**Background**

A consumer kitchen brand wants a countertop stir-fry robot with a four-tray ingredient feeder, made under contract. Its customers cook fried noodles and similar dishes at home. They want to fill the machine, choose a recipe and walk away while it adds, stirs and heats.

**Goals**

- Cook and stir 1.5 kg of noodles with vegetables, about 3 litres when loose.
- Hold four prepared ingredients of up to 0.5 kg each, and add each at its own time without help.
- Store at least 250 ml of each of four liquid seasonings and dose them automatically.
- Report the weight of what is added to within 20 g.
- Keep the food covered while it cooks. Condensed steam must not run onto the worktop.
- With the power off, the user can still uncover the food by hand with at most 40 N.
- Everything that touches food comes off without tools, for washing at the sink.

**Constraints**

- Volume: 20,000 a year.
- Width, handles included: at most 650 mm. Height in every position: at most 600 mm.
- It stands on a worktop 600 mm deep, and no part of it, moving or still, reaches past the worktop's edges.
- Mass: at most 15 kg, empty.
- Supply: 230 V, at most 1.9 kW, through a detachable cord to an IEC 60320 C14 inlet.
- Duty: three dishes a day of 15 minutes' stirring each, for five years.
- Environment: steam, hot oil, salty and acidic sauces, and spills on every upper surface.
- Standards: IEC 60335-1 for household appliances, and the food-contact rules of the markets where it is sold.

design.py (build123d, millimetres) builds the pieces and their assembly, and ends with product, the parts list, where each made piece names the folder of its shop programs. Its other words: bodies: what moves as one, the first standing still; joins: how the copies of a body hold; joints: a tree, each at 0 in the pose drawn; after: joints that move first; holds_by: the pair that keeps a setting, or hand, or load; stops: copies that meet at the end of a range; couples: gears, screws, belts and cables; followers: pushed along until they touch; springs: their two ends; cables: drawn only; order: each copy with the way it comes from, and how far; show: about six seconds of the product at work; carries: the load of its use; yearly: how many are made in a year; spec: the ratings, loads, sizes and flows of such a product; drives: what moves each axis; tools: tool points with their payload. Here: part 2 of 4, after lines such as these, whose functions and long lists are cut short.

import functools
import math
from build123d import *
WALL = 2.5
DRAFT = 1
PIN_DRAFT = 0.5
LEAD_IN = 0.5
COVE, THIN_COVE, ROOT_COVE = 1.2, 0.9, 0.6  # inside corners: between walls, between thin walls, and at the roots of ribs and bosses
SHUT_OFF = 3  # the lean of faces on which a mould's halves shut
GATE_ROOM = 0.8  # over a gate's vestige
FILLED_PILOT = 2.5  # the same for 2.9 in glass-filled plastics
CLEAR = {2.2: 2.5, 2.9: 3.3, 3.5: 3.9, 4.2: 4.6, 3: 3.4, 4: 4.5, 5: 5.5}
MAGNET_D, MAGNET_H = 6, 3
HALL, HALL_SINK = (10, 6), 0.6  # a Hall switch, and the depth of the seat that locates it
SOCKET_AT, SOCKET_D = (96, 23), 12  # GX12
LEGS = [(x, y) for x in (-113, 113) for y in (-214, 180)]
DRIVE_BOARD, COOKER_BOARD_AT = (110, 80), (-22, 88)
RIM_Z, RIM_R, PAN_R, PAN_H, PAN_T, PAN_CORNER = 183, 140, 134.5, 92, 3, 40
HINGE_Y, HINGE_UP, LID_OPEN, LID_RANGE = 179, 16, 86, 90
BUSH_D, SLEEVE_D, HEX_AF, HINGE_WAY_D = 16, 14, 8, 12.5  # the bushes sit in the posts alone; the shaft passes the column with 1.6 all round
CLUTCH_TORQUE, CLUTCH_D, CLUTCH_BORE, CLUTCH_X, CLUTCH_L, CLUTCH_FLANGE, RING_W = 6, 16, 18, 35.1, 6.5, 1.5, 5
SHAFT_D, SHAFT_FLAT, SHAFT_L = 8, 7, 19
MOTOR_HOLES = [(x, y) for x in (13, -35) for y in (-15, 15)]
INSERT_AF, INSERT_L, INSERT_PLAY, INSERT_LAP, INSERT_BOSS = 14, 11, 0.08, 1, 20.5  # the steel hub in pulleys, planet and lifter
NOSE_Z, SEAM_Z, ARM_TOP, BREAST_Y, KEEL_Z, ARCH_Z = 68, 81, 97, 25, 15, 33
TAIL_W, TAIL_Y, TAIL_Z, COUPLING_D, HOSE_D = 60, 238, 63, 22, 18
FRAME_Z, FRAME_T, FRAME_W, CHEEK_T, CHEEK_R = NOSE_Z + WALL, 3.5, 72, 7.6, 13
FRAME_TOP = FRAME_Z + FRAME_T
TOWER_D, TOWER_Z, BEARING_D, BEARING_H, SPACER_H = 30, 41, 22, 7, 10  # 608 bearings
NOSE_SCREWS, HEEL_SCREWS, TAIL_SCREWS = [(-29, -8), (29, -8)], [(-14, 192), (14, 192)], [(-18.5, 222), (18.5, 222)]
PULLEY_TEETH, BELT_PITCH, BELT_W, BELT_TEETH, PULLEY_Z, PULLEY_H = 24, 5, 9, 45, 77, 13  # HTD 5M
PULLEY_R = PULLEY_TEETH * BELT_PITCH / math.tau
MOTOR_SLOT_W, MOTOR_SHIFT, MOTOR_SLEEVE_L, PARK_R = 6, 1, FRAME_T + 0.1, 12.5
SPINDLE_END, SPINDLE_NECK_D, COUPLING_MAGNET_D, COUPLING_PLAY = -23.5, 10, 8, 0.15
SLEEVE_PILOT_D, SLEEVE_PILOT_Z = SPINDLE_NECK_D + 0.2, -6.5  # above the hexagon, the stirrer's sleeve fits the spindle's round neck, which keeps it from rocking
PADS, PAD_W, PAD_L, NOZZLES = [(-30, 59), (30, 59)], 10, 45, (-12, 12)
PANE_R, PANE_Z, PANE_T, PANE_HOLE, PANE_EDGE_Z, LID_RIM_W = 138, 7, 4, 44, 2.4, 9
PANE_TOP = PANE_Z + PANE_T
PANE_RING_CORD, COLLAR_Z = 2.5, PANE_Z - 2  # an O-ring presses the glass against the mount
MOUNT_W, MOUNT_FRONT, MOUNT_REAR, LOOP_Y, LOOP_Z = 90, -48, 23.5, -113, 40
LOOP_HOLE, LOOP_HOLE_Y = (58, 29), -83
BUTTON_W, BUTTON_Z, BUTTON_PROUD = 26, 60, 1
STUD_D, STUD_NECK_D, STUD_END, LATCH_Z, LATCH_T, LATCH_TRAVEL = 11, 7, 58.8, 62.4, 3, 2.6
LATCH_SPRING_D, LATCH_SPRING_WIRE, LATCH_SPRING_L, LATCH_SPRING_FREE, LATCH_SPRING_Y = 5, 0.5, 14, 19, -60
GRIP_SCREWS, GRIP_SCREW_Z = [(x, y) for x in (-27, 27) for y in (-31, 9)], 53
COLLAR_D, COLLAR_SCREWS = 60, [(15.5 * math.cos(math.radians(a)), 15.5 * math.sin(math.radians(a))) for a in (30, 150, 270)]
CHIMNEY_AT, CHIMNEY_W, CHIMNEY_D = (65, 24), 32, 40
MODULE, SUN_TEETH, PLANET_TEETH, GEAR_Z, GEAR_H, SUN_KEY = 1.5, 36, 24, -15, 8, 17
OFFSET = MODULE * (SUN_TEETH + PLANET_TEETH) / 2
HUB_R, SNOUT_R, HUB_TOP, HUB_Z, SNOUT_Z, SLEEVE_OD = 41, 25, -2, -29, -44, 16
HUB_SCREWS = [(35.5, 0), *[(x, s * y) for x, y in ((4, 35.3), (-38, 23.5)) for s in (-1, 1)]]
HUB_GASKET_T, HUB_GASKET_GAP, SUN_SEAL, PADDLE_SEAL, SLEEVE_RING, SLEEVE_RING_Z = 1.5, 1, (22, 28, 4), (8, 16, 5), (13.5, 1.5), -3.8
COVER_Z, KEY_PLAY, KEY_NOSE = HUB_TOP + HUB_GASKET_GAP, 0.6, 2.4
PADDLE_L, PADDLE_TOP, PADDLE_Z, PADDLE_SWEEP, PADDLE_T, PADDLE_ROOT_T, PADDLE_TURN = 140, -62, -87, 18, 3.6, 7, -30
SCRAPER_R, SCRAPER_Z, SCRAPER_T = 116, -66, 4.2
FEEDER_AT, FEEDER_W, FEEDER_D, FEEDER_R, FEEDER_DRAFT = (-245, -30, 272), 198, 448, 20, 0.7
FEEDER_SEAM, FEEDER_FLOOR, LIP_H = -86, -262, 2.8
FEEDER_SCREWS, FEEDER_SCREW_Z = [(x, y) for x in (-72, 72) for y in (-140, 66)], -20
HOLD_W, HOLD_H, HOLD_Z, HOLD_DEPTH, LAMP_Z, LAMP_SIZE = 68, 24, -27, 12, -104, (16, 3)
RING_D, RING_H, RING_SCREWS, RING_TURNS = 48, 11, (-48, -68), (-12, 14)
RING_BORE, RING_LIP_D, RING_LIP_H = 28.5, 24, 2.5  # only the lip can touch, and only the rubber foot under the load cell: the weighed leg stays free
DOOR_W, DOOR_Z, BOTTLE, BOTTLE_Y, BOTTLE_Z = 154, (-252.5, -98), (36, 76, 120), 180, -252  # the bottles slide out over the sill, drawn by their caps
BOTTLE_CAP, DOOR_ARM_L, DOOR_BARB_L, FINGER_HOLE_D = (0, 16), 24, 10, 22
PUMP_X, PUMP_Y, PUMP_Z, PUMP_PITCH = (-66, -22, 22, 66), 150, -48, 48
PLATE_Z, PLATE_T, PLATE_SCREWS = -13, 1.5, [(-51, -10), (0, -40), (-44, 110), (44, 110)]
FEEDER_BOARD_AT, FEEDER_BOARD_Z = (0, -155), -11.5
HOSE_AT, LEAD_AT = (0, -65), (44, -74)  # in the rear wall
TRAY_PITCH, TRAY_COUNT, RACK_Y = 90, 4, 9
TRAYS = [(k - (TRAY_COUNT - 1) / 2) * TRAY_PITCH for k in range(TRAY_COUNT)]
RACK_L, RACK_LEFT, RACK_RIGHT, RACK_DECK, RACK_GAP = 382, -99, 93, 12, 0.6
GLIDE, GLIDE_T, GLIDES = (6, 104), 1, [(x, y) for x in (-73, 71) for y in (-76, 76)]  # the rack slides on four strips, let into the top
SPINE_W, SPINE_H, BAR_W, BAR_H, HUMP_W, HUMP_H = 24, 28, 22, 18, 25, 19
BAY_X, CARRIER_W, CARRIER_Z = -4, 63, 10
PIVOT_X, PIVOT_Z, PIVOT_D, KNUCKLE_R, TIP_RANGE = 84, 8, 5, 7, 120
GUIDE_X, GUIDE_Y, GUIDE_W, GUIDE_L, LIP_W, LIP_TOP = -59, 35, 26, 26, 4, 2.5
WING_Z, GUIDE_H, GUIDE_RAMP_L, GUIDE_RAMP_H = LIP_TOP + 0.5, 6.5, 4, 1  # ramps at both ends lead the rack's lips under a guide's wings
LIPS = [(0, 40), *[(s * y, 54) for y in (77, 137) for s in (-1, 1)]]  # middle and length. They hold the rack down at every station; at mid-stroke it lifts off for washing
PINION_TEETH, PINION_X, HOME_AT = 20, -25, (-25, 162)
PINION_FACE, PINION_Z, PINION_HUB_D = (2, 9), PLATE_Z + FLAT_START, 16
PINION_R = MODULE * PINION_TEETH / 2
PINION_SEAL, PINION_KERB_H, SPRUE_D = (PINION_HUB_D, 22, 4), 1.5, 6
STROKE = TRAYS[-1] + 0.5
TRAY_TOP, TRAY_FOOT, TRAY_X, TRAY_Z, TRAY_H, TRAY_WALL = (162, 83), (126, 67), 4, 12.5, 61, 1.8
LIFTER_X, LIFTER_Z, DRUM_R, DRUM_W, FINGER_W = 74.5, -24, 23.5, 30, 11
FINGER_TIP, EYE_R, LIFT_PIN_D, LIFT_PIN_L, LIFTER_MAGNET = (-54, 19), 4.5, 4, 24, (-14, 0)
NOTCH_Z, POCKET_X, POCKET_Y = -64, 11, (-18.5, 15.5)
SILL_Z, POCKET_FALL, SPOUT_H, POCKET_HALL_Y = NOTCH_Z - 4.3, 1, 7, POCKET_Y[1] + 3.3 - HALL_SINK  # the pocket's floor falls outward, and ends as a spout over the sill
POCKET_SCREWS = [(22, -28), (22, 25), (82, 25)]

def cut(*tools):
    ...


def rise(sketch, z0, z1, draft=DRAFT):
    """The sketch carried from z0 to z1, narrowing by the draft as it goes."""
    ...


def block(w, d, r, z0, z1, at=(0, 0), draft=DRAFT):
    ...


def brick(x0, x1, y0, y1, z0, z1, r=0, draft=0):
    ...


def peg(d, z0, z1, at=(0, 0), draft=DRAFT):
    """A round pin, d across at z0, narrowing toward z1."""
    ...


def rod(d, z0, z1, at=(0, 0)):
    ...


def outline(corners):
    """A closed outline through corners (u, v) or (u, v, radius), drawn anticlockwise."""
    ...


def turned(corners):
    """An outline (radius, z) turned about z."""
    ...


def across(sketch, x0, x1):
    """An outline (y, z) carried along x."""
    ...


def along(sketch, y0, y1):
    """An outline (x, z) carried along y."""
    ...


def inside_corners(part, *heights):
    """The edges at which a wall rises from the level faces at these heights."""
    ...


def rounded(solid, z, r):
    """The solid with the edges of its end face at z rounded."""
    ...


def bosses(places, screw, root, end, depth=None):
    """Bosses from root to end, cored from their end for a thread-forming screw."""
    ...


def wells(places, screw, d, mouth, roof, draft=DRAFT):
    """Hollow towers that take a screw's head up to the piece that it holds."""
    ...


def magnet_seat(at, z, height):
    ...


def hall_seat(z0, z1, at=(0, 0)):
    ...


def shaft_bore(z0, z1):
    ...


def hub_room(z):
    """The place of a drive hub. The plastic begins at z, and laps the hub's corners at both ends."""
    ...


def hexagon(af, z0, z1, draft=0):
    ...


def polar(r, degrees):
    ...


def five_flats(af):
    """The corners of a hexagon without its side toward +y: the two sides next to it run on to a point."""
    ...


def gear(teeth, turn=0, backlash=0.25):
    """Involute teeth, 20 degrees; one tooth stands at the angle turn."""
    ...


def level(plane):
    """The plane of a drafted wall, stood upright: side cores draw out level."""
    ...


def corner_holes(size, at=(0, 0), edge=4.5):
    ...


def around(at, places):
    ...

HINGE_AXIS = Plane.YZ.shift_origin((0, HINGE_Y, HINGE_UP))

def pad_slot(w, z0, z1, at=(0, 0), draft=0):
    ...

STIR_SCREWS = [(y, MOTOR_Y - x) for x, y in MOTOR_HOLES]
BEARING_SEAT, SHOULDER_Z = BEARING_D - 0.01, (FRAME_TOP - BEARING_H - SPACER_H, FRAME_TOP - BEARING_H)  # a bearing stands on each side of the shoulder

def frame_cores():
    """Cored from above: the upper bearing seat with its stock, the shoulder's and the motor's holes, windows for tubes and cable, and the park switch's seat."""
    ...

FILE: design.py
def frame_casting():
    """The arm's frame before it is machined"""
    half = FRAME_W / 2
    side = outline([(BREAST_Y + 8, FRAME_TOP), (BREAST_Y + 12, 60, 5), (150, 58, 14), (HINGE_Y - CHEEK_R, HINGE_UP - CHEEK_R, CHEEK_R - 1), (HINGE_Y + CHEEK_R, HINGE_UP - CHEEK_R, CHEEK_R - 1), (198, FRAME_TOP)])
    with BuildPart() as frame:
        add(brick(-half, half, -34, 199, FRAME_TOP, FRAME_Z, 5, 2))
        for s in (-1, 1):
            add(across(side, -half, half) & block(CHEEK_T, 400, 0, FRAME_TOP, 0, (s * (half - 0.2 - CHEEK_T / 2), 100)))
        add(peg(TOWER_D + 0.2, FRAME_TOP, TOWER_Z, draft=1.5))
        cut(frame_cores(), peg(BEARING_D - 0.6, TOWER_Z, SHOULDER_Z[0] - 0.3, draft=1.7))
    return frame.part


def make_arm_frame():
    with BuildPart() as frame:
        add(frame_casting())
        cut(rod(BEARING_SEAT, SHOULDER_Z[1], FRAME_TOP), rod(BEARING_SEAT, TOWER_Z, SHOULDER_Z[0]))
        cut([peg(BEARING_SEAT + 2 * LEAD_IN, z, z + s * LEAD_IN, draft=45) for z, s in ((FRAME_TOP, -1), (TOWER_Z, 1))])
        cut([rod(CLEAR[3.5], FRAME_Z, FRAME_TOP, at) for at in NOSE_SCREWS + HEEL_SCREWS])
        with BuildSketch(Plane.XY.offset(FRAME_Z)):
            with Locations(*STIR_SCREWS):
                SlotCenterToCenter(2 * MOTOR_SHIFT, MOTOR_SLOT_W, rotation=90)
        extrude(amount=FRAME_T, mode=Mode.SUBTRACT)
        cut(HINGE_AXIS * rod(CLUTCH_BORE, -FRAME_W, FRAME_W))
    return frame.part


SPINDLE_TOP, SPINDLE_SHOULDER, SPINDLE_HEX_Z = PULLEY_Z + PULLEY_H - INSERT_LAP - 0.5, SHOULDER_Z[0] - BEARING_H, SLEEVE_PILOT_Z + 1
TAP_DEPTH, TAP_DRILL_DEPTH, END_WASHER_T = 9, 12, 1.6


def tapped_end(z):
    """A blind M4 hole in a shaft's upper end."""
    return turned([(0, z), (2, z), (2, z - TAP_DEPTH), (1.65, z - TAP_DEPTH), (1.65, z - TAP_DRILL_DEPTH), (0, z - TAP_DRILL_DEPTH - 1)])


def make_spindle():
    r, neck = SHAFT_D / 2, SPINDLE_NECK_D / 2
    with BuildPart() as spindle:
        add(turned([(0, SPINDLE_END), (neck - 1.5, SPINDLE_END), (neck, SPINDLE_END + 1.5), (neck, SPINDLE_SHOULDER - 0.4), (neck - 0.4, SPINDLE_SHOULDER), (r, SPINDLE_SHOULDER),
                    (r, SPINDLE_TOP - 0.4), (r - 0.4, SPINDLE_TOP), (0, SPINDLE_TOP)]))
        # one side of the hexagon stays round: the stirrer fits one way only, in step with the park magnet
        cut(rod(12, SPINDLE_END, SPINDLE_HEX_Z) - rise(outline(five_flats(HEX_AF)), SPINDLE_END, SPINDLE_HEX_Z, 0))
        cut(brick(SHAFT_FLAT - r, r, -r, r, PULLEY_Z, SPINDLE_TOP), tapped_end(SPINDLE_TOP))
    return spindle.part


def make_drive_hub():  # takes the torque off a shaft's flat
    with BuildPart() as hub:
        add(hexagon(INSERT_AF, 0, INSERT_L))
        cut(shaft_bore(0, INSERT_L))
    return hub.part


def make_pulley():
    tip = PULLEY_R - 0.57
    with BuildPart() as pulley:
        add(peg(2 * tip + 0.1, 2, PULLEY_H, draft=PIN_DRAFT))
        with PolarLocations(tip - 0.5, PULLEY_TEETH, 360 / PULLEY_TEETH):
            add(peg(3.4, PULLEY_H, 2, draft=PIN_DRAFT), mode=Mode.SUBTRACT)
        add(peg(2 * tip + 4, 2, 0))
        cut(peg(2 * tip - 8.6, PULLEY_H, 4.4) - peg(INSERT_BOSS, 4.4, PULLEY_H))
        cut(hub_room(0), rod(MAGNET_D + 0.1, 0, MAGNET_H, (0, -PARK_R)))
    return pulley.part


def make_nozzle_pad():
    with BuildPart() as pad:
        add(pad_slot(PAD_W + 0.3, KEEL_Z + WALL, PANE_TOP, draft=DRAFT))
        add(pad_slot(PAD_W + 2, KEEL_Z + WALL, KEEL_Z + WALL + 3, draft=DRAFT))
        add([peg(5.7, PANE_TOP, PANE_Z - 0.5, (0, y)) for y in NOZZLES])  # the nozzles pass through the glass
        cut([peg(3.7, KEEL_Z + WALL + 3, KEEL_Z - 1, (0, y)) for y in NOZZLES], [rod(2.5, PANE_Z - 0.5, KEEL_Z - 1, (0, y)) for y in NOZZLES])
    return pad.part


# ---- lid
def make_lid_rim():
    outer, top = RIM_R + 0.5, PANE_EDGE_Z + PANE_T
    inner = outer - LID_RIM_W
    with BuildPart() as rim:
        add(turned([(inner, top), (inner + 0.4, top + 2, 1), (outer - 0.3, top + 2, 2.2), (outer, 0), (inner + 0.4, 0, 0.8), (inner, PANE_EDGE_Z), (PANE_R, PANE_EDGE_Z), (PANE_R, top)]))
    return rim.part


def mount_body(inset):
    with BuildPart() as body:
        add(brick(inset - MOUNT_W / 2 + 0.5, MOUNT_W / 2 - 0.5 - inset, MOUNT_FRONT + inset, MOUNT_REAR - 0.5 - inset, LOOP_Z + WALL, PANE_TOP + inset, 15 - inset, 2))
        fillet(body.faces().sort_by(Axis.Z)[0].edges(), 4 - inset)
    return body.part


def loop_plan(inset):
    half = MOUNT_W / 2 - inset
    return outline([(-half, LOOP_Y + inset, 22 - inset), (half, LOOP_Y + inset, 22 - inset), (half, MOUNT_REAR - inset, 15.5 - inset), (-half, MOUNT_REAR - inset, 15.5 - inset)])


def loop_hole(grow, z0, z1):
    return block(LOOP_HOLE[0] + 2 * grow, LOOP_HOLE[1] + 2 * grow, 9 + grow, z0, z1, (0, LOOP_HOLE_Y))


LATCH_SPRING_Z = NOSE_Z - WALL - LATCH_SPRING_D / 2 - 0.1


def make_lid_mount():
    plate, under = LOOP_Z + WALL, LATCH_Z - 0.2
    with BuildPart() as mount:
        add(mount_body(0))
        add(rise(loop_plan(-COVE), plate, LOOP_Z))  # the loop's underside
        fillet(inside_corners(mount.part, LOOP_Z), COVE)
        add(rise(loop_plan(0), plate, PANE_TOP), mode=Mode.INTERSECT)
        cut(mount_body(WALL), loop_hole(-0.4, LOOP_Z, plate))
        wells(GRIP_SCREWS, 2.9, 7.8, PANE_TOP, GRIP_SCREW_Z)
        bosses(COLLAR_SCREWS, 2.9, PANE_TOP, PANE_TOP + 9)
        inner = MOUNT_W / 2 - WALL - 0.15
        for s in (-1, 1):  # ribs that locate the grip and carry the latch
            add([brick(*sorted((s * 35, s * inner)), y - 1.1, y + 1.1, plate, under, 0, DRAFT) for y in (LOOP_HOLE_Y, -2)])
            add(brick(*sorted((s * 34.7, s * (inner + 0.8))), -3.4, -0.6, PANE_TOP + WALL, plate, 0, PIN_DRAFT) & mount_body(1))
        add(block(2.2, 11, 0, plate, LATCH_SPRING_Z - LATCH_SPRING_D / 2 - 0.1, (0, LATCH_SPRING_Y + 6)))  # and its spring
        fillet(inside_corners(mount.part, PANE_TOP + WALL), COVE)
        cut(rod(SPINDLE_NECK_D + 3, PANE_TOP, PANE_TOP + WALL), [peg(FILLED_PILOT + 0.15, PANE_TOP + 9, PANE_TOP, at, PIN_DRAFT) for at in COLLAR_SCREWS])
    return mount.part


@functools.cache
def loop_body(inset):
    with BuildPart() as body:
        add(rise(loop_plan(inset), LOOP_Z + WALL, NOSE_Z - inset))
        cut(loop_hole(inset, NOSE_Z, LOOP_Z + WALL))
        fillet(body.faces().sort_by(Axis.Z)[-1].edges(), 4 - inset)
    return body.part


def button_notch():
    return brick(-BUTTON_W / 2 - 1.1, BUTTON_W / 2 + 1.1, LOOP_Y - 4, LOOP_Y + 5, LOOP_Z + WALL, BUTTON_Z + 0.3, 0, SHUT_OFF)


def make_loop_grip():
    ceiling = NOSE_Z - WALL
    with BuildPart() as grip:
        add(loop_body(0))
        cut(loop_body(WALL), button_notch())
        bosses(GRIP_SCREWS, 2.9, ceiling, GRIP_SCREW_Z)
        add(block(14, 2, 0, ceiling, ceiling - 6, (0, LATCH_SPRING_Y + LATCH_SPRING_L + 1), PIN_DRAFT))  # the spring's seat and the latch's stop
        cut([rod(STUD_D + 0.3, ceiling, NOSE_Z, at) for at in NOSE_SCREWS], rod(TOWER_D + 0.3, ceiling, NOSE_Z))
    return grip.part


def button_pocket():
    return brick(2.2 - BUTTON_W / 2, BUTTON_W / 2 - 2.2, LOOP_Y - BUTTON_PROUD + 2.2, LOOP_Y + 5.8, LOOP_Z + WALL + 0.3, BUTTON_Z - 2, 0.5, DRAFT)


def make_lid_latch():
    """A frame round the loop's opening, with the button in front and a hook behind each stud; only the button shows."""
    top, front, hook = LATCH_Z + LATCH_T, LOOP_Y + 4.4, NOSE_SCREWS[0][1] + STUD_NECK_D / 2
    bar, fork, stop = 3.6, LATCH_SPRING_D / 2 + 0.3, LATCH_SPRING_Y + LATCH_SPRING_L - LATCH_TRAVEL
    side = [(40, front, 17), (40, hook + 6, 2), (22, hook + 6, 1), (22, hook), (35, hook), (35, LATCH_SPRING_Y + 1, 2), (6.5, LATCH_SPRING_Y + 1, 1), (6.5, stop), (fork, stop), (fork, LATCH_SPRING_Y)]
    with BuildPart() as latch:
        add(rise(outline(side + [(-x, *rest) for x, *rest in side[::-1]]), LATCH_Z, top, 0))
        cut(brick(-35, 35, front + bar, LATCH_SPRING_Y - 4, LATCH_Z, top, 12))
        cut(across(outline([(hook, top - 1), (hook + 1, top), (hook, top)]), -35, 35))  # the studs' cones push it aside as the lid goes on
        add(brick(-BUTTON_W / 2, BUTTON_W / 2, LOOP_Y - BUTTON_PROUD, front + bar, BUTTON_Z, LOOP_Z + WALL + 0.3, 1.2, DRAFT))
        add(brick(-BUTTON_W / 2, BUTTON_W / 2, front, front + bar, BUTTON_Z, LATCH_Z))
        cut(button_pocket())
    return latch.part


def make_latch_spring():
    return tube(LATCH_SPRING_D - 2 * LATCH_SPRING_WIRE, LATCH_SPRING_D, 0, LATCH_SPRING_L)


STUD_GROOVE = (LATCH_Z - 0.1, LATCH_Z + LATCH_T + 0.1)


def make_lid_stud():
    r, neck, (low, high) = STUD_D / 2, STUD_NECK_D / 2, STUD_GROOVE
    with BuildPart() as stud:
        add(turned([(0, STUD_END), (neck, STUD_END), (r, STUD_END + r - neck), (r, low), (neck, low), (neck, high), (r, high), (r, NOSE_Z), (0, NOSE_Z)]))
        cut(rod(CLEAR[3.5], STUD_END, NOSE_Z))
    return stud.part


def key_socket():
    """For the sun gear's hexagon, with a funnel at its mouth."""
    mouth = COLLAR_Z - WALL
    return [hexagon(SUN_KEY + KEY_PLAY + 0.1, mouth, PANE_TOP, PIN_DRAFT), hexagon(SUN_KEY + KEY_PLAY + 1.3, mouth, mouth + 1.5, 30)]


def make_lid_collar():
    with BuildPart() as collar:
        spigot, mouth = PANE_HOLE / 2 - 0.2, COLLAR_Z - WALL
        add(turned([(0, PANE_TOP), (spigot - 0.1, PANE_TOP), (spigot, COLLAR_Z), (COLLAR_D / 2, COLLAR_Z), (COLLAR_D / 2 - 0.06, mouth, 1), (spigot - 2.2, mouth),
                    (spigot - 2.4, PANE_TOP - WALL), (12.4, PANE_TOP - WALL), (12.3, mouth), (0, mouth)]))
        cut(key_socket(), [rod(CLEAR[2.9], PANE_TOP - WALL, PANE_TOP, at) for at in COLLAR_SCREWS])
    return collar.part


def make_chimney():
    with BuildPart() as chimney:
        add(block(CHIMNEY_W, CHIMNEY_D, 6, PANE_TOP, ARM_TOP, draft=PIN_DRAFT))
        add(block(CHIMNEY_W + 4, CHIMNEY_D + 4, 8, PANE_TOP, PANE_TOP + WALL))
        add(block(CHIMNEY_W - 1, CHIMNEY_D - 1, 5.5, PANE_TOP, PANE_Z - 1))
        cut(block(CHIMNEY_W - 4.4, CHIMNEY_D - 4.4, 3.8, PANE_Z - 1, ARM_TOP, draft=PIN_DRAFT))
    return chimney.part


# ---- stirrer: its snout points to -x
def pear(inset):
    lean = math.degrees(math.acos((HUB_R - SNOUT_R) / OFFSET))
    big, small = polar(HUB_R - inset, 180 - lean), polar(SNOUT_R - inset, 180 - lean)
    with BuildSketch() as plan:
        with BuildLine():
            ThreePointArc((big[0], -big[1]), (HUB_R - inset, 0), big)
            ThreePointArc((small[0] - OFFSET, small[1]), (inset - OFFSET - SNOUT_R, 0), (small[0] - OFFSET, -small[1]))
            for s in (-1, 1):
                Line((big[0], s * big[1]), (small[0] - OFFSET, s * small[1]))
        make_face()
    return plan.sketch


@functools.cache
def hub_body(inset):
    with BuildPart() as body:
        add(rise(pear(inset), HUB_TOP, HUB_Z + inset, 4))
        fillet(body.faces().sort_by(Axis.Z)[0].edges(), 14 - inset)
        add(peg(2 * (SNOUT_R - 1.8 - inset), -12, SNOUT_Z + inset, (-OFFSET, 0), 12))
    return body.part


SCRAPER_ROOT_W, SCRAPER_FLANGE_T, PADDLE_BUSH_D = 22, 3.6, 10
PLANET_Z = GEAR_Z + GEAR_H - INSERT_L - 2 * INSERT_LAP
PLANET_SEAT, TUBE_TOP = PLANET_Z + INSERT_LAP, PLANET_Z - 1.15
BUSH_SEAT = SNOUT_Z + PADDLE_SEAL[2] + 1  # the lower bush's flange lies behind the seal
TUBE_WAIST = (BUSH_SEAT + TUBE_TOP) / 2


def scraper():
    root, half, under = HUB_R - 6, SCRAPER_ROOT_W / 2, HUB_TOP - SCRAPER_FLANGE_T
    side = outline([(root, HUB_TOP), (root, HUB_TOP - 13), (SCRAPER_R - 20, HUB_TOP - 10, 8), (SCRAPER_R - 18, SCRAPER_Z, 5), (SCRAPER_R - 3, SCRAPER_Z, 8), (SCRAPER_R, HUB_TOP)])
    edge = [(root, half + 3), (HUB_R + 10, 6.8, 20), (SCRAPER_R - 1, 3.5, 2)]
    web = block(300, SCRAPER_T, 0, HUB_TOP, SCRAPER_Z - 1, draft=0.7)
    with BuildPart() as blade:
        add([web, block(300, 2 * HUB_R, 0, HUB_TOP, under, draft=0.7)])
        fillet(inside_corners(blade.part, under), COVE)
        flange = rise(outline(edge + [(x, -y, *corner) for x, y, *corner in edge[::-1]]), HUB_TOP, under - 2 * COVE)
        add(flange + (along(side, -5, 5) & web), mode=Mode.INTERSECT)
    return blade.part


def make_stirrer_housing():
    floor, paddle, step, mouth = HUB_Z + WALL, (-OFFSET, 0), SLEEVE_RING_Z - 1, HUB_TOP - 0.5
    play = COUPLING_PLAY + 2 * (mouth - SPINDLE_END) * math.tan(math.radians(PIN_DRAFT))
    with BuildPart() as housing:
        add([hub_body(0), scraper()])
        cut(hub_body(WALL))
        add([peg(SLEEVE_OD + 0.2, floor, step, draft=PIN_DRAFT), rod(SLEEVE_RING[0] + 0.2, step, mouth)])  # sleeve for the spindle's hexagon; the sun gear rides on it
        with PolarLocations(SLEEVE_OD / 2 + 0.5, 4, 45):
            add(block(4, 1.8, 0, floor, GEAR_Z - 2.2))
        cut(peg(SLEEVE_PILOT_D, mouth, SLEEVE_PILOT_Z, draft=PIN_DRAFT), peg(SLEEVE_PILOT_D + 2 * LEAD_IN, mouth, mouth - 1, draft=45))
        cut(rise(outline(five_flats(HEX_AF + play)), mouth, SPINDLE_END, PIN_DRAFT) & peg(SPINDLE_NECK_D + play, mouth, SPINDLE_END, draft=PIN_DRAFT))
        cut(rod(COUPLING_MAGNET_D + 0.1, SPINDLE_END - MAGNET_H, SPINDLE_END))
        add([peg(PADDLE_BUSH_D + 5.6, SNOUT_Z + WALL, TUBE_TOP, paddle, PIN_DRAFT), peg(PADDLE_SEAL[1] + 2 * WALL, SNOUT_Z + WALL, BUSH_SEAT + WALL, paddle)])  # tube for the paddle's bushes and seal
        cut([peg(PADDLE_BUSH_D + 0.05, end, TUBE_WAIST, paddle, PIN_DRAFT) for end in (BUSH_SEAT, TUBE_TOP)], peg(PADDLE_SEAL[1] + 0.04, SNOUT_Z, BUSH_SEAT, paddle, PIN_DRAFT))
        fillet(inside_corners(housing.part, SNOUT_Z + WALL), COVE)
        for x, y in HUB_SCREWS:  # the bosses rise inside the gasket: they locate it and set its squeeze
            web = block(3, 6, 0, HUB_Z, HUB_TOP, (x, y + math.copysign(3, y)), PIN_DRAFT) if y else block(6, 3, 0, HUB_Z, HUB_TOP, (x + 3, y), PIN_DRAFT)
            add([(web + peg(6.6, HUB_Z, HUB_TOP, (x, y), PIN_DRAFT)) & hub_body(1), peg(5.8, HUB_TOP, COVER_Z, (x, y))])
        cut([peg(FILLED_PILOT + 0.05, COVER_Z, COVER_Z - 20, at, PIN_DRAFT) for at in HUB_SCREWS])
    return housing.part


def gasket_corners(inset):
    """The housing's outline as rounded corners."""
    lean = math.degrees(math.acos((HUB_R - SNOUT_R) / OFFSET))
    arcs = [(0, HUB_R - inset, lean - 180, (180 - lean) / 3, 3), (-OFFSET, SNOUT_R - inset, 180 - lean, lean / 2, 2)]
    return [(*around((x, 0), [polar(r / math.cos(math.radians(half)), start + (2 * k + 1) * half)])[0], r - 0.1) for x, r, start, half, count in arcs for k in range(count)]


def make_stirrer_gasket():
    with BuildPart() as gasket:
        add(rise(outline(gasket_corners(0)), 0, HUB_GASKET_T, 0))
        cut(rise(outline(gasket_corners(WALL)), 0, HUB_GASKET_T, 0))
    return gasket.part


def make_stirrer_cover():
    neck, seat, _ = SUN_SEAL
    with BuildPart() as cover:
        add(rise(pear(0), COVER_Z, COVER_Z + WALL, 4))
        fillet(cover.faces().sort_by(Axis.Z)[-1].edges(), 1)
        end = GEAR_Z + GEAR_H + 0.3
        add(peg(seat + 4.4, COVER_Z, end))  # the seal's seat, which also keeps the sun gear down
        cut(peg(seat + 0.06, end, COVER_Z, draft=PIN_DRAFT), peg(seat + 2 * LEAD_IN, end, end + 1, draft=30))
        cut(rod(neck + 0.8, COVER_Z, COVER_Z + WALL), [rod(CLEAR[2.9], COVER_Z, COVER_Z + WALL, at) for at in HUB_SCREWS])
    return cover.part


def gear_pocket(teeth, hub, z0, z1):
    return peg(MODULE * (teeth - 2.5) - 4.6, z0, z1) - peg(hub, z1, z0)


def make_sun_gear():
    top, neck, nose = GEAR_Z + GEAR_H, COVER_Z + WALL, PANE_TOP - GATE_ROOM - KEY_NOSE
    with BuildPart() as sun:
        add(rise(gear(SUN_TEETH), GEAR_Z, top, 0))
        cut(gear_pocket(SUN_TEETH, SLEEVE_OD + 5.2, GEAR_Z, top - WALL))
        add([peg(SLEEVE_OD + 5.05, GEAR_Z, GEAR_Z - 2), peg(SUN_SEAL[0] + 0.06, top, neck, draft=PIN_DRAFT)])
        fillet(inside_corners(sun.part, top, top - WALL), COVE)
        # the key's tapered nose enters the collar at any angle, and turns the gear into line
        add([hexagon(SUN_KEY + 2 * (nose - neck) * math.tan(math.radians(PIN_DRAFT)), neck, nose, PIN_DRAFT), hexagon(SUN_KEY, nose, nose + KEY_NOSE, 25)])
        cut(peg(SLEEVE_OD + 0.35, GEAR_Z - 2, HUB_TOP - 0.2, draft=PIN_DRAFT), peg(SPINDLE_NECK_D + 1.4, HUB_TOP - 0.2, PANE_TOP, draft=PIN_DRAFT))
        cut(peg(SLEEVE_OD + 1.3, GEAR_Z - 2, GEAR_Z - 1, draft=30))
    return sun.part


def make_planet_gear():
    top = GEAR_Z + GEAR_H
    with BuildPart() as planet:
        add(rise(gear(PLANET_TEETH, 180 / PLANET_TEETH), GEAR_Z, top, 0))
        cut(gear_pocket(PLANET_TEETH, INSERT_BOSS + 0.2, GEAR_Z, top - WALL))
        add(peg(INSERT_BOSS, GEAR_Z, PLANET_Z))
        cut(hub_room(PLANET_Z))
    return planet.part


PADDLE_SHAFT_END, PADDLE_SHAFT_TOP, PADDLE_SEAT, CONE_SEAT = -74, PLANET_SEAT + INSERT_L + 0.1, -61, -58
PADDLE_KEY = (-72, -62)  # the paddle is moulded round this flat, which holds it both ways


def make_paddle_shaft():
    r = SHAFT_D / 2
    with BuildPart() as shaft:
        add(turned([(0, PADDLE_SHAFT_END), (r - 0.5, PADDLE_SHAFT_END), (r, PADDLE_SHAFT_END + 0.5), (r, PADDLE_SHAFT_TOP - 0.5), (r - 0.5, PADDLE_SHAFT_TOP), (0, PADDLE_SHAFT_TOP)]))
        cut(brick(SHAFT_FLAT - r, r, -r, r, PLANET_SEAT, PADDLE_SHAFT_TOP), brick(SHAFT_FLAT - r, r, -r, r, *PADDLE_KEY), tapped_end(PADDLE_SHAFT_TOP))
    return shaft.part


def blade_sweep(under, over, root=0, flare=0):
    """A blade's scoop, between two offsets along z from its face, thicker by root at the hub and wider by flare below. It skews toward the tip, which gives the paddle its S."""
    rows = []
    for x, lean, lift in ((0, 0, 0), (20, 0, 0), (42, 1, 0), (58, 3, 3.5), (PADDLE_L / 2 + 2, 6, 11)):
        curve = [(lean - 4, PADDLE_TOP - 1), (lean + 7.5, PADDLE_TOP - 14.5 + lift / 2), (lean + PADDLE_SWEEP + 2, PADDLE_Z + PADDLE_T - 0.3 + lift)]
        low, high = ([Vector(x, y, z + dz) for y, z in curve] for dz in (under, over + root * max(1 - x / 58, 0)))
        low = [point + Vector(0, k * flare, 0) for point, k in zip(low, (-1, 0, 1))]
        rows.append(Wire([Edge.make_three_point_arc(*low), Edge.make_line(low[2], high[2]), Edge.make_three_point_arc(*high[::-1]), Edge.make_line(high[0], low[0])]))
    return Solid.make_loft(rows)


def blade_plan():
    tip = PADDLE_L / 2 - 3
    return outline([(2, -3), (48, -1.5, 40), (tip, 6, 1), (tip, 20, 6), (40, PADDLE_SWEEP + 1, 30), (14, PADDLE_SWEEP, 10), (2, 7)])


CONE_R, CONE_TOP, PADDLE_HUB_D, PADDLE_HUB_Z = 11, SNOUT_Z - 0.5, 16.4, PADDLE_SHAFT_END - 2.5
PADDLE_GATE_R, PADDLE_GATE_D = 6, 2  # on top of the hub


def make_paddle_cone():  # a loose ring between paddle and lower bush, which throws food off
    with BuildPart() as cone:
        add(turned([(8.8, CONE_TOP), (CONE_R, CONE_TOP), (7.8, PADDLE_SEAT + 0.2), (0, PADDLE_SEAT + 0.2), (0, CONE_SEAT), (6.2, CONE_SEAT)]))
        cut(rod(SHAFT_D + 0.2, PADDLE_SEAT, CONE_SEAT))
        cut(peg(2 * PADDLE_GATE_R + PADDLE_GATE_D + 0.2, PADDLE_SEAT, PADDLE_SEAT + GATE_ROOM))  # a recess over the paddle's gate
    return cone.part


def make_paddle():
    blade = blade_sweep(-PADDLE_T, 0, PADDLE_ROOT_T - PADDLE_T) & rise(blade_plan(), PADDLE_Z - 2, PADDLE_TOP + 2)
    with BuildPart() as paddle:
        add(peg(PADDLE_HUB_D, PADDLE_HUB_Z, PADDLE_SEAT))
        with PolarLocations(0, 2):
            add(blade)
        cut(make_paddle_shaft())
    return paddle.part


# ---- feeder
def end_wall(side, z):
    """The outer face of the feeder's front (-1) or rear (1) wall at that height."""
    lean = math.radians(math.copysign(FEEDER_DRAFT, z - FEEDER_SEAM))
    return Plane((0, side * (FEEDER_D / 2 - (z - FEEDER_SEAM) * math.tan(lean)), z), (-side, 0, 0), (0, side * math.cos(lean), math.sin(lean)))


@functools.cache
def feeder_half(inset, end):
    with BuildPart() as body:
        add(block(FEEDER_W - 2 * inset, FEEDER_D - 2 * inset, FEEDER_R - inset, FEEDER_SEAM, end + math.copysign(inset, FEEDER_SEAM - end), draft=FEEDER_DRAFT))
        fillet(body.faces().sort_by(Axis.Z)[-1 if end > FEEDER_SEAM else 0].edges(), 3.2 - inset)
    return body.part


def seam_lip(inset, height):
    return block(FEEDER_W - 2 * inset, FEEDER_D - 2 * inset, FEEDER_R - inset, FEEDER_SEAM, FEEDER_SEAM + height, draft=FEEDER_DRAFT * (inset < WALL))


def hold(grow, z0, z1, draft=0):
    return block(HOLD_W + 2 * grow, HOLD_H + 2 * grow, HOLD_H / 2 + grow - 0.01, z0, z1, draft=draft)


HOSE_SEAT, LEAD_SEAT = (end_wall(1, z).location * Pos(-x, 0) for x, z in (HOSE_AT, LEAD_AT))


def top_openings(side, reach):
    with BuildPart() as openings:
        add(level(end_wall(side, HOLD_Z)) * hold(0, -4, reach))
        if side > 0:
            add([level(Plane(HOSE_SEAT)) * rod(COUPLING_D, -4, reach), level(Plane(LEAD_SEAT)) * rod(SOCKET_D + 0.3, -4, reach)])
    return openings.part


def lifter_notch():
    flare = -NOTCH_Z * math.tan(math.radians(PIN_DRAFT))
    return brick(POCKET_X + 1, FEEDER_W, -DRUM_W / 2 - 0.3 - flare, DRUM_W / 2 + 0.3 + flare, 0, SILL_Z, 2, PIN_DRAFT)


GUIDES = [(GUIDE_X, s * GUIDE_Y) for s in (-1, 1)]
GUIDE_SCREWS = [(0, -7), (0, 7)]

def make_feeder_top():
    with BuildPart() as top:
        add(feeder_half(0, 0))
        cut(feeder_half(WALL, 0), seam_lip(1.25, LIP_H + 0.3))
        bosses(FEEDER_SCREWS, 3.5, -WALL, FEEDER_SCREW_Z)
        bosses(PLATE_SCREWS + POCKET_SCREWS, 3.5, -WALL, PLATE_Z + PLATE_T, 9.5)
        bosses(corner_holes(DRIVE_BOARD, FEEDER_BOARD_AT), 2.9, -WALL, FEEDER_BOARD_Z)
        pinion, (hub, seat, width) = (PINION_X, 0), PINION_SEAL
        add([peg(seat + 4, 0, PINION_KERB_H, pinion), peg(seat + 4, -WALL, PINION_Z, pinion)])  # a kerb and a lip seal keep spills from the motor
        cut(peg(seat + 0.04, PINION_KERB_H, PINION_KERB_H - width, pinion, PIN_DRAFT), rod(hub + 1.5, PINION_Z, 0, pinion))
        add(peg(SPRUE_D + 0.3, 0, PINION_KERB_H, (GUIDE_X, 0)))  # the sprue's stub, which the rack hides
        cut([block(GLIDE[0] + 0.4, GLIDE[1] + 0.4, 0, 0, RACK_GAP - GLIDE_T, at) for at in GLIDES], hall_seat(-WALL, HALL_SINK - WALL, HOME_AT))
        cut([rod(CLEAR[2.9], -WALL, 0, at) for guide in GUIDES for at in around(guide, GUIDE_SCREWS)])
        cut(lifter_notch(), top_openings(-1, 2), top_openings(1, 2))
    return top.part


def make_hand_hold():
    with BuildPart() as dish:
        add([hold(3.5, -WALL, -WALL - 2, DRAFT), hold(0.5, -WALL, -HOLD_DEPTH - 1.8, 8)])
        add(hold(-0.15, -WALL, -1, DRAFT))  # a spigot locates it in the wall
        cut(hold(-1.1, -1, -HOLD_DEPTH, 8))
        fillet(inside_corners(dish.part, -WALL - 2, -HOLD_DEPTH), THIN_COVE)
    return dish.part


def body_openings(side, reach):
    if side < 0:
        return level(end_wall(-1, LAMP_Z)) * block(*LAMP_SIZE, 1.4, -4, reach, draft=0)
    return level(end_wall(1, sum(DOOR_Z) / 2)) * block(DOOR_W, DOOR_H, 4, -5, reach, draft=0)


RINGS = [Pos(x, y) * Rot(0, 0, turn) for (x, y), turn in zip(LEGS, RING_TURNS)]  # round the cooker's left legs
RING_HOLES = [tuple((Pos(*FEEDER_AT).inverse() * ring * Pos(u, 0)).position)[:2] for ring in RINGS for u in RING_SCREWS]


def make_feeder_body():
    with BuildPart() as body:
        add(feeder_half(0, FEEDER_FLOOR))
        cut(feeder_half(WALL, FEEDER_FLOOR))
        add(seam_lip(1.4, LIP_H) - seam_lip(WALL, LIP_H))
        wells(FEEDER_SCREWS, 3.5, 27, FEEDER_FLOOR, FEEDER_SCREW_Z, FEEDER_DRAFT)
        fillet(inside_corners(body.part, FEEDER_FLOOR + WALL, FEEDER_SCREW_Z - WALL), COVE)
        bosses(RING_HOLES, 3.5, FEEDER_FLOOR, BOTTLE_Z - 0.5)
        add([block(DOOR_W - 6, 1.6, 0, FEEDER_FLOOR + WALL, BOTTLE_Z, (0, BOTTLE_Y + y), PIN_DRAFT) for y in (-26, 26)])  # the bottles stand on these ribs, behind a fence
        fence, top = (DOOR_W + 4, BOTTLE[1] + 6), BOTTLE_Z + 22
        add(block(fence[0], 2, 0, FEEDER_FLOOR + WALL, top, (0, BOTTLE_Y - fence[1] / 2 + 1), PIN_DRAFT))
        add([block(2, fence[1] - 20, 0, FEEDER_FLOOR + WALL, top, (s * (fence[0] / 2 - 1), BOTTLE_Y - 10), PIN_DRAFT) for s in (-1, 1)])
        fillet(inside_corners(body.part, FEEDER_FLOOR + WALL), ROOT_COVE)
        cut(body_openings(-1, 2), body_openings(1, 2))
    return body.part


DOOR_H, DOOR_DEPTH, DOOR_WALL = DOOR_Z[1] - DOOR_Z[0], WALL + 0.1, 2


def door_body(inset):
    with BuildPart() as body:
        add(block(DOOR_W - 0.6 - 2 * inset, DOOR_H - 0.6 - 2 * inset, 4.5 - inset, -DOOR_DEPTH, 6 - inset))
        fillet(body.faces().sort_by(Axis.Z)[-1].edges(), 3 - inset)
    return body.part


def door_lips(z0, z1):
    return [block(DOOR_W - 30, 5, 0, z0, z1, (0, s * (DOOR_H / 2 + 1))) for s in (-1, 1)]


def door_slits():
    """Each frees a length of the side wall as a spring arm."""
    side, tip, slit = DOOR_W / 2 - 0.3, DOOR_BARB_L / 2, 2.6
    arm = side - 2.7
    corners = [(side + 1, tip), (side + 1, tip + slit), (arm - slit, tip + slit), (arm - slit, tip - DOOR_ARM_L), (arm, tip - DOOR_ARM_L), (arm, tip)]
    return [rise(outline([(s * x, y) for x, y in corners]), -DOOR_DEPTH, 7, SHUT_OFF) for s in (-1, 1)]


def make_bottle_door():  # a pull of some 20 N at its finger hole draws it over the ramps of two sprung barbs
    side, catch = DOOR_W / 2 - 0.3, -DOOR_DEPTH
    with BuildPart() as door:
        add([door_body(0), *door_lips(0, DOOR_WALL)])
        cut(door_body(DOOR_WALL), door_slits(), rod(FINGER_HOLE_D, 0, 7, (0, DOOR_H / 2 - FINGER_HOLE_D)))
        barb = ((-DOOR_WALL, 0), (0.2, 0), (1.1, -0.9), (1.08, -1.3), (-0.5, -3.8), (0.1 - DOOR_WALL, -3.8))
        add([along(outline([(s * (side + x), catch + z) for x, z in barb]), -DOOR_BARB_L / 2, DOOR_BARB_L / 2) for s in (-1, 1)])
    return door.part


def ring_bore():
    lip, r = RING_LIP_D / 2, RING_BORE / 2
    return turned([(0, 0), (lip - 0.05, 0), (lip, RING_LIP_H), (r - 0.15, RING_LIP_H + 1.5), (r, RING_H), (0, RING_H)])


def make_locating_ring():
    floor = FEEDER_AT[2] + FEEDER_FLOOR
    with BuildPart() as ring:
        add(peg(RING_D, 0, RING_H, draft=3))
        fillet(ring.faces().sort_by(Axis.Z)[-1].edges(), 2)
        add(brick(RING_SCREWS[1] - 10, -8, -14, 14, 0, floor, 8, DRAFT))
        cut(ring_bore(), rounded(peg(RING_D - 2 * WALL, 0, RING_H - WALL, draft=3) - peg(RING_BORE + 4, RING_H, 0), RING_H - WALL, COVE))
        cut(rounded(brick(RING_SCREWS[1] - 10 + WALL, -10, WALL - 14, 14 - WALL, 0, floor - WALL, 8 - WALL, DRAFT), floor - WALL, COVE) - peg(RING_BORE + 8, RING_H, 0))
        cut([rod(CLEAR[3.5], floor - WALL, floor, (u, 0)) for u in RING_SCREWS])
    return ring.part


PLATE_BEND = 1.5
PLATE_HALF, PLATE_DROP = 90, 68
PLATE_OUTLINE = [(-57, -47, 5), (6, -47, 5), (6, 98, 5), (PLATE_HALF, 98, 5), (PLATE_HALF, PUMP_Y), (-PLATE_HALF, PUMP_Y), (-PLATE_HALF, 98, 5), (-57, 98, 5)]
RACK_SCREWS = [(PINION_X + y, x) for x, y in MOTOR_HOLES]
PLATE_HOLES = [(*at, CLEAR[3.5]) for at in PLATE_SCREWS] + [(*at, CLEAR[4]) for at in RACK_SCREWS] + [(PINION_X, 0, 15)]
PUMP_HOLES = [(x, PUMP_Z + dz, d) for x in PUMP_X for dz, d in ((0, 31), (PUMP_PITCH / 2, CLEAR[3]), (-PUMP_PITCH / 2, CLEAR[3]))]


def make_feeder_frame():
    t, r, top = PLATE_T, PLATE_BEND, PLATE_Z + PLATE_T
    with BuildPart() as frame:
        add(rise(outline(PLATE_OUTLINE), PLATE_Z, top, 0))
        split(bisect_by=Plane.XZ.offset(t + r - PUMP_Y))
        add(across(outline([(PUMP_Y - 10, top), (PUMP_Y, top, r + t), (PUMP_Y, top - PLATE_DROP), (PUMP_Y - t, top - PLATE_DROP), (PUMP_Y - t, PLATE_Z, r), (PUMP_Y - 10, PLATE_Z)]), -PLATE_HALF, PLATE_HALF))
        cut([rod(d, PLATE_Z, top, (x, y)) for x, y, d in PLATE_HOLES], [Plane.XZ * rod(d, -PUMP_Y, t - PUMP_Y, (x, z)) for x, z, d in PUMP_HOLES])
    return frame.part


MOTOR_FACE_Y, LIFTER_SCREW_Y = POCKET_Y[0] - 3, POCKET_Y[0] - 0.4
LIFTER_SCREWS = [(LIFTER_X + y, LIFTER_Z + x) for x, y in MOTOR_HOLES[2:]]
EAR_Z = PLATE_Z + PLATE_T


def pocket_room(grow, top):
    flare = (top - NOTCH_Z) * math.tan(math.radians(PIN_DRAFT))
    with BuildPart() as room:
        add(brick(POCKET_X - grow - flare, FEEDER_W, POCKET_Y[0] - grow - flare, POCKET_Y[1] + grow + flare, top, NOTCH_Z - 4 - grow, 2 + grow, PIN_DRAFT))
        split(bisect_by=Plane((FEEDER_W / 2, 0, NOTCH_Z - 1 - grow)).rotated((0, POCKET_FALL, 0)))
        fillet(room.faces().sort_by(Axis.Z)[0].edges(), COVE)
    return room.part


def pocket_mouth():
    """The end walls that close the pocket's corners, and the spout between them."""
    wall, face, half = FEEDER_W / 2 - WALL - 0.5, FEEDER_W / 2 - 0.3, DRUM_W / 2 + 0.1
    with BuildPart() as mouth:
        add([brick(wall - 2, wall - 0.2, POCKET_Y[0] - 1, POCKET_Y[1] + 1, NOTCH_Z - 4, NOTCH_Z - 1 + SPOUT_H, 0, PIN_DRAFT), brick(wall - 1, face, -half, half, NOTCH_Z - 4, NOTCH_Z - 1 + SPOUT_H, 0, PIN_DRAFT)])
        cut(brick(wall - 4, FEEDER_W, 1.8 - half, half - 1.8, NOTCH_Z + SPOUT_H, NOTCH_Z - 1, 0, PIN_DRAFT))
    return mouth.part


def pocket_bores(side, reach):
    """What the side cores form: the motor's face and holes toward -y, access to the motor's screws and the Hall switch's seat toward +y."""
    with BuildPart() as bores:
        if side < 0:
            add(brick(LIFTER_X - 24, FEEDER_W, NOTCH_Z - 6, 0, -MOTOR_FACE_Y, reach - MOTOR_FACE_Y))
            add([rod(13.15, -MOTOR_FACE_Y, -POCKET_Y[0] - 1, (LIFTER_X, LIFTER_Z)), *[rod(CLEAR[4], -MOTOR_FACE_Y, -LIFTER_SCREW_Y, at) for at in LIFTER_SCREWS]])
        else:
            add([rod(8.2, -LIFTER_SCREW_Y, -POCKET_Y[1] - reach, at) for at in LIFTER_SCREWS])
            add(block(HALL[0] + 0.4, HALL[1] + 0.4, 0.5, -POCKET_HALL_Y, -POCKET_Y[1] - reach, (LIFTER_X + LIFTER_MAGNET[0], LIFTER_Z), 0))
    return Plane.XZ * bores.part


def make_lifter_housing():
    with BuildPart() as housing:
        add(pocket_room(3, EAR_Z - WALL))
        flare = (EAR_Z - WALL - NOTCH_Z) * math.tan(math.radians(PIN_DRAFT)) + 3
        add(brick(POCKET_X - flare, FEEDER_W, POCKET_Y[0] - flare, POCKET_Y[1] + flare, EAR_Z - WALL, -WALL, 5, PIN_DRAFT))
        for x, y in POCKET_SCREWS:
            add(block(14, 20, 5, EAR_Z - WALL, EAR_Z, (x, y - math.copysign(4, y))))
        cut(pocket_room(0, -WALL), [rod(CLEAR[3.5], EAR_Z - WALL, EAR_Z, at) for at in POCKET_SCREWS])
        add(block(2 * (FEEDER_W / 2 - WALL - 0.5), 200, 0, NOTCH_Z - 5, 0, draft=FEEDER_DRAFT), mode=Mode.INTERSECT)
        add(pocket_mouth())
        cut(pocket_bores(-1, 3), pocket_bores(1, 5))
    return housing.part


LIFTER_HUB_Z = -POCKET_Y[0] - 0.3 - INSERT_L - 2 * INSERT_LAP


def make_lifter():
    """Its axis is z. The finger lies along -x and comes up under a carrier, round its knuckle."""
    half, (tip_x, tip_y) = DRUM_W / 2, FINGER_TIP
    with BuildSketch() as finger:
        add(outline([(-18, -14), (-42, -12, 14), (tip_x - 5, 6, 16), (tip_x - EYE_R + 0.3, tip_y), (tip_x + EYE_R - 0.3, tip_y), (tip_x + 5, 6, 8), (-37, -1.5, 8), (-18, -1.5)]))
        with Locations(FINGER_TIP):
            Circle(EYE_R)
    with BuildPart() as lifter:
        for s in (-1, 1):
            add([peg(2 * DRUM_R, 0, s * half), rise(finger.sketch, 0, s * FINGER_W / 2)])
        root = lifter.edges().filter_by(lambda e: e.length < DRUM_R and e.center().X < 0 and math.hypot(e.center().X, e.center().Y) < DRUM_R + 0.1)
        fillet(root, COVE)
        for s in (-1, 1):
            cut(rounded(peg(2 * (DRUM_R - WALL), s * half, s * 1.5), s * 1.5, COVE))
            cut(rise(outline([(-22.6, -11.2, 1), (-41, -9.6, 10), (tip_x - 2.4, 6, 12), (tip_x - 1.8, 14, 1), (tip_x + 1.8, 14, 1), (tip_x + 2.6, 4.5, 10), (-38, -4, 10), (-25, -4, 1)]), s * FINGER_W / 2, s * 1.5))
        add([peg(INSERT_BOSS + 0.3, 1.5, LIFTER_HUB_Z + INSERT_L + 2 * INSERT_LAP), peg(9.8, -1.5, -half, LIFTER_MAGNET)])
        fillet(inside_corners(lifter.part, -1.5, 1.5), ROOT_COVE)
        cut(hub_room(LIFTER_HUB_Z), peg(13, -1.5, LIFTER_HUB_Z))
        cut(rod(MAGNET_D + 0.1, -half, MAGNET_H - half, LIFTER_MAGNET), peg(5, MAGNET_H - half, -1.5, LIFTER_MAGNET))
        cut(rod(LIFT_PIN_D - 0.08, -FINGER_W, FINGER_W, FINGER_TIP))
    return lifter.part


def carrier_bays(grow):
    """Openings for the carriers, each with a ledge on which its carrier rests."""
    half = CARRIER_W / 2 + 0.4 + grow
    return [brick(x, RACK_RIGHT + 9, y - half - 0.2, y + half + 0.2, HUMP_H + 1, z, 1 + grow, PIN_DRAFT) for y in TRAYS for x, z in ((BAY_X - grow, CARRIER_Z - grow), (BAY_X + 6 - grow, -1))]


@functools.cache
def rack_body(inset):
    i, end = inset, RACK_L / 2 - inset

    def ridge(x0, x1, y0, y1, top, axis):
        u0, u1 = (x0, x1) if axis == Axis.Y else (y0, y1)
        r = (u1 - u0) / 2 - 1
        arch = outline([(u0, RACK_GAP), (u1, RACK_GAP), (u1 - 0.6, top - i, r), (u0 + 0.6, top - i, r)])
        if axis == Axis.Y:
            return along(arch, y0, y1) & brick(x0 - 5, x1 + 5, y0, y1, 0, top, 0, 2)
        return across(arch, x0, x1) & brick(x0, x1, y0 - 5, y1 + 5, 0, top, 0, 2)

    with BuildPart() as body:
        add(brick(RACK_LEFT + 5, RACK_RIGHT - 0.4 - i, 5 - end, end - 5, RACK_GAP, RACK_DECK - i, 0, 2))
        add(ridge(RACK_LEFT + i, RACK_LEFT + SPINE_W - i, -end, end, SPINE_H, Axis.Y))
        for s in (-1, 1):
            y = s * (RACK_L / 2 - 1 - BAR_W / 2)
            add(ridge(RACK_LEFT + 8, RACK_RIGHT - i, y - BAR_W / 2 + i, y + BAR_W / 2 - i, BAR_H, Axis.X))
        for y in TRAYS[1:]:
            add(ridge(66 + i, RACK_RIGHT - i, y - (TRAY_PITCH + HUMP_W) / 2 + i, y - (TRAY_PITCH - HUMP_W) / 2 - i, HUMP_H, Axis.X))
        cut(carrier_bays(i))
        if inset:  # where the bays' walls meet the deck
            rims = body.edges().filter_by(Plane.XY).filter_by_position(Axis.Z, RACK_DECK - i - 1, RACK_DECK).filter_by_position(Axis.X, BAY_X - 2 * i, PIVOT_X)
            fillet(rims.filter_by(lambda e: min(abs(e.center().Y - y) for y in TRAYS) < CARRIER_W / 2 + i + 1), THIN_COVE)
    return body.part


ROD_L, ROD_AT = RACK_L - 6, 2 - RACK_L / 2
TOOTH_COUNT = 63


def guide_lips():
    return [block(LIP_W + 0.5, length, 0, RACK_GAP, LIP_TOP, (GUIDE_X + s * (GUIDE_W - LIP_W + 0.5) / 2, y), 0) for y, length in LIPS for s in (-1, 1)]


def lip_windows():
    """One through the deck over each lip. Its three free sides lean, and the fourth is the channel's wall."""
    flare = 2 * (RACK_DECK - LIP_TOP) * math.tan(math.radians(SHUT_OFF))
    walls = block(GUIDE_W + 0.4, RACK_L, 0, RACK_DECK, LIP_TOP, (GUIDE_X, 0), PIN_DRAFT)
    return [block(2 * LIP_W + flare, length + flare, 0, RACK_DECK, LIP_TOP, (GUIDE_X + s * GUIDE_W / 2, y), SHUT_OFF) & walls for y, length in LIPS for s in (-1, 1)]


def pivot_entry(reach):
    return Plane.XZ * rod(PIVOT_D + 0.06, 8 - RACK_L / 2, -RACK_L / 2 - reach, (PIVOT_X, PIVOT_Z))


def spine_panel(side, reach):
    """The sunk panel in each end of the spine."""
    return Plane.XZ * block(SPINE_W - 7, SPINE_H - 8, 7, -side * (RACK_L / 2 - 1.3), -side * (RACK_L / 2 + reach), (RACK_LEFT + SPINE_W / 2, SPINE_H / 2 + 0.5), 0)


def pivot_notches(side):
    """Notches from above (1) and below (-1) meet within each wall, and hold the pivot rod between them."""
    r, half = PIVOT_D / 2 + 0.05, CARRIER_W / 2 + 0.6 + WALL / 2
    notch = outline([(PIVOT_X + s * u, PIVOT_Z + side * v, *corner) for s in (-1, 1) for u, v, *corner in ((r + 0.25, 14), (r, -r, r - 0.1))[::s]])
    ends = [12 - RACK_L / 2, *[y + s * half for y in TRAYS for s in (-1, 1)], RACK_L / 2 - 12]
    flare = 14 * math.tan(math.radians(SHUT_OFF))
    return [along(notch, y0 - flare, y1 + flare) & brick(0, 2 * PIVOT_X, y0 - flare, y1 + flare, PIVOT_Z + side * 14, PIVOT_Z - side * PIVOT_D, 0, SHUT_OFF)
            for y0, y1 in list(zip(ends, ends[1:]))[side > 0::2]]


def make_rack():
    ceiling, stop = RACK_DECK - WALL, STROKE + GUIDE_Y + GUIDE_L / 2
    pitch_x, step = PINION_X - PINION_R, math.pi * MODULE
    root_x, flank = pitch_x - 1.25 * MODULE, MODULE * math.tan(math.radians(20))
    with BuildPart() as rack:
        add(rack_body(0))
        cut(rack_body(WALL))
        # underneath: a channel for the two guides, closed by the end stops, and the teeth
        with BuildPart(mode=Mode.PRIVATE) as channel:
            add(brick(GUIDE_X - GUIDE_W / 2 - 2.2, root_x, -stop - 2, stop + 2, BAR_H, RACK_GAP, 0, PIN_DRAFT))
            add(rack_body(1), mode=Mode.INTERSECT)
            cut(block(GUIDE_W + 0.1, 2 * stop, 0, RACK_GAP, BAR_H, draft=PIN_DRAFT, at=(GUIDE_X, 0)))
        add(channel.part)
        fillet(inside_corners(rack.part, ceiling, RACK_DECK).filter_by(lambda e: e.length > stop and e.center().X < root_x - 1), COVE)  # along spine and channel
        add(guide_lips())
        cut(lip_windows())
        tooth = outline([(root_x - 0.4, -step / 4 - 1.25 * flank), (root_x, -step / 4 + 0.06 - 1.25 * flank), (pitch_x + MODULE, flank + 0.06 - step / 4),
                         (pitch_x + MODULE, step / 4 - flank - 0.06), (root_x, step / 4 - 0.06 + 1.25 * flank), (root_x - 0.4, step / 4 + 1.25 * flank)])
        with Locations((0, -RACK_Y)), GridLocations(0, step, 1, TOOTH_COUNT + 2):
            add(rise(tooth, 2, ceiling, 0))
        magnet_seat(HOME_AT, ceiling, -2)
        cut(pivot_notches(1), pivot_notches(-1), pivot_entry(1), spine_panel(1, 1), spine_panel(-1, 1))
    return rack.part


def under_wings(reach):
    """All that lies under a guide's wings and their ramps."""
    half = [(GUIDE_L / 2 - GUIDE_RAMP_L, WING_Z), (GUIDE_L / 2, WING_Z + GUIDE_RAMP_H), (reach, WING_Z + GUIDE_RAMP_H), (reach, -reach)]
    return across(outline(half + [(-y, z) for y, z in half[::-1]]), -reach, reach)


def make_guide():
    with BuildPart() as guide:
        add(block(GUIDE_W - 0.5, GUIDE_L, 3, WING_Z, GUIDE_H))
        cut(under_wings(GUIDE_L))
        add(block(GUIDE_W - 2 * LIP_W - 0.6, GUIDE_L - 0.2, 3, WING_Z + GUIDE_RAMP_H, 0))
        cut(block(GUIDE_W - 2 * LIP_W - 5, GUIDE_L - 4.4, 1.5, GUIDE_H, 2.5))
        bosses(GUIDE_SCREWS, 2.9, 0, 8)
    return guide.part


def pinion_teeth(z0, z1):
    return rise(gear(PINION_TEETH, 180 / PINION_TEETH), z0, z1, 0)


def make_pinion():
    with BuildPart() as pinion:
        add([pinion_teeth(*PINION_FACE), rod(PINION_HUB_D, PINION_Z, PINION_FACE[0])])
        cut(shaft_bore(PINION_Z, PINION_FACE[1]))
    return pinion.part


def make_pivot_rod():
    with BuildPart() as pivot:
        add(rod(PIVOT_D, 0, ROD_L))
        chamfer(pivot.edges().filter_by(GeomType.CIRCLE), 0.5)
    return pivot.part


HOOK_X, HOOK_L, BARB_Z, SPRING_ARM_L = TRAY_X, 10, TRAY_Z + 2, 21
TOE_X, TOE_Y, TOE_W, TOE_REACH = TRAY_X + TRAY_FOOT[0] / 2, 20.5, 5, 2.2  # two hooks hold the tray's inner end down: it goes under them first, and is then pressed onto the barbs
RUNNER_Y = 25.5  # the tray stands on the carrier's whole length by two ribs
TRACK_X, TRACK_Y, TRACK_Z = (PIVOT_X - 47, PIVOT_X - 18), (FINGER_W / 2 + 2.3, LIFT_PIN_L / 2 + 2.3), 3.2  # the rack may stop 2 off its station


def knuckle_bore(side, reach):
    return Plane.XZ * rod(PIVOT_D + 0.25, side * (3 - CARRIER_W / 2), -side * (CARRIER_W / 2 + reach), (PIVOT_X, PIVOT_Z))


def track_windows():
    return [brick(TRACK_X[0] - 0.55, TRACK_X[1] + 0.55, *sorted(s * (y + k) for y, k in zip(TRACK_Y, (-0.55, 0.55))), TRAY_Z, TRACK_Z, 0, SHUT_OFF) for s in (-1, 1)]


def toe_windows():
    return [brick(TOE_X - TOE_REACH - 0.3, TOE_X + 0.4, y - TOE_W / 2 - 0.3, y + TOE_W / 2 + 0.3, CARRIER_Z, BARB_Z + 0.1, 0, DRAFT) for y in (-TOE_Y, TOE_Y)]
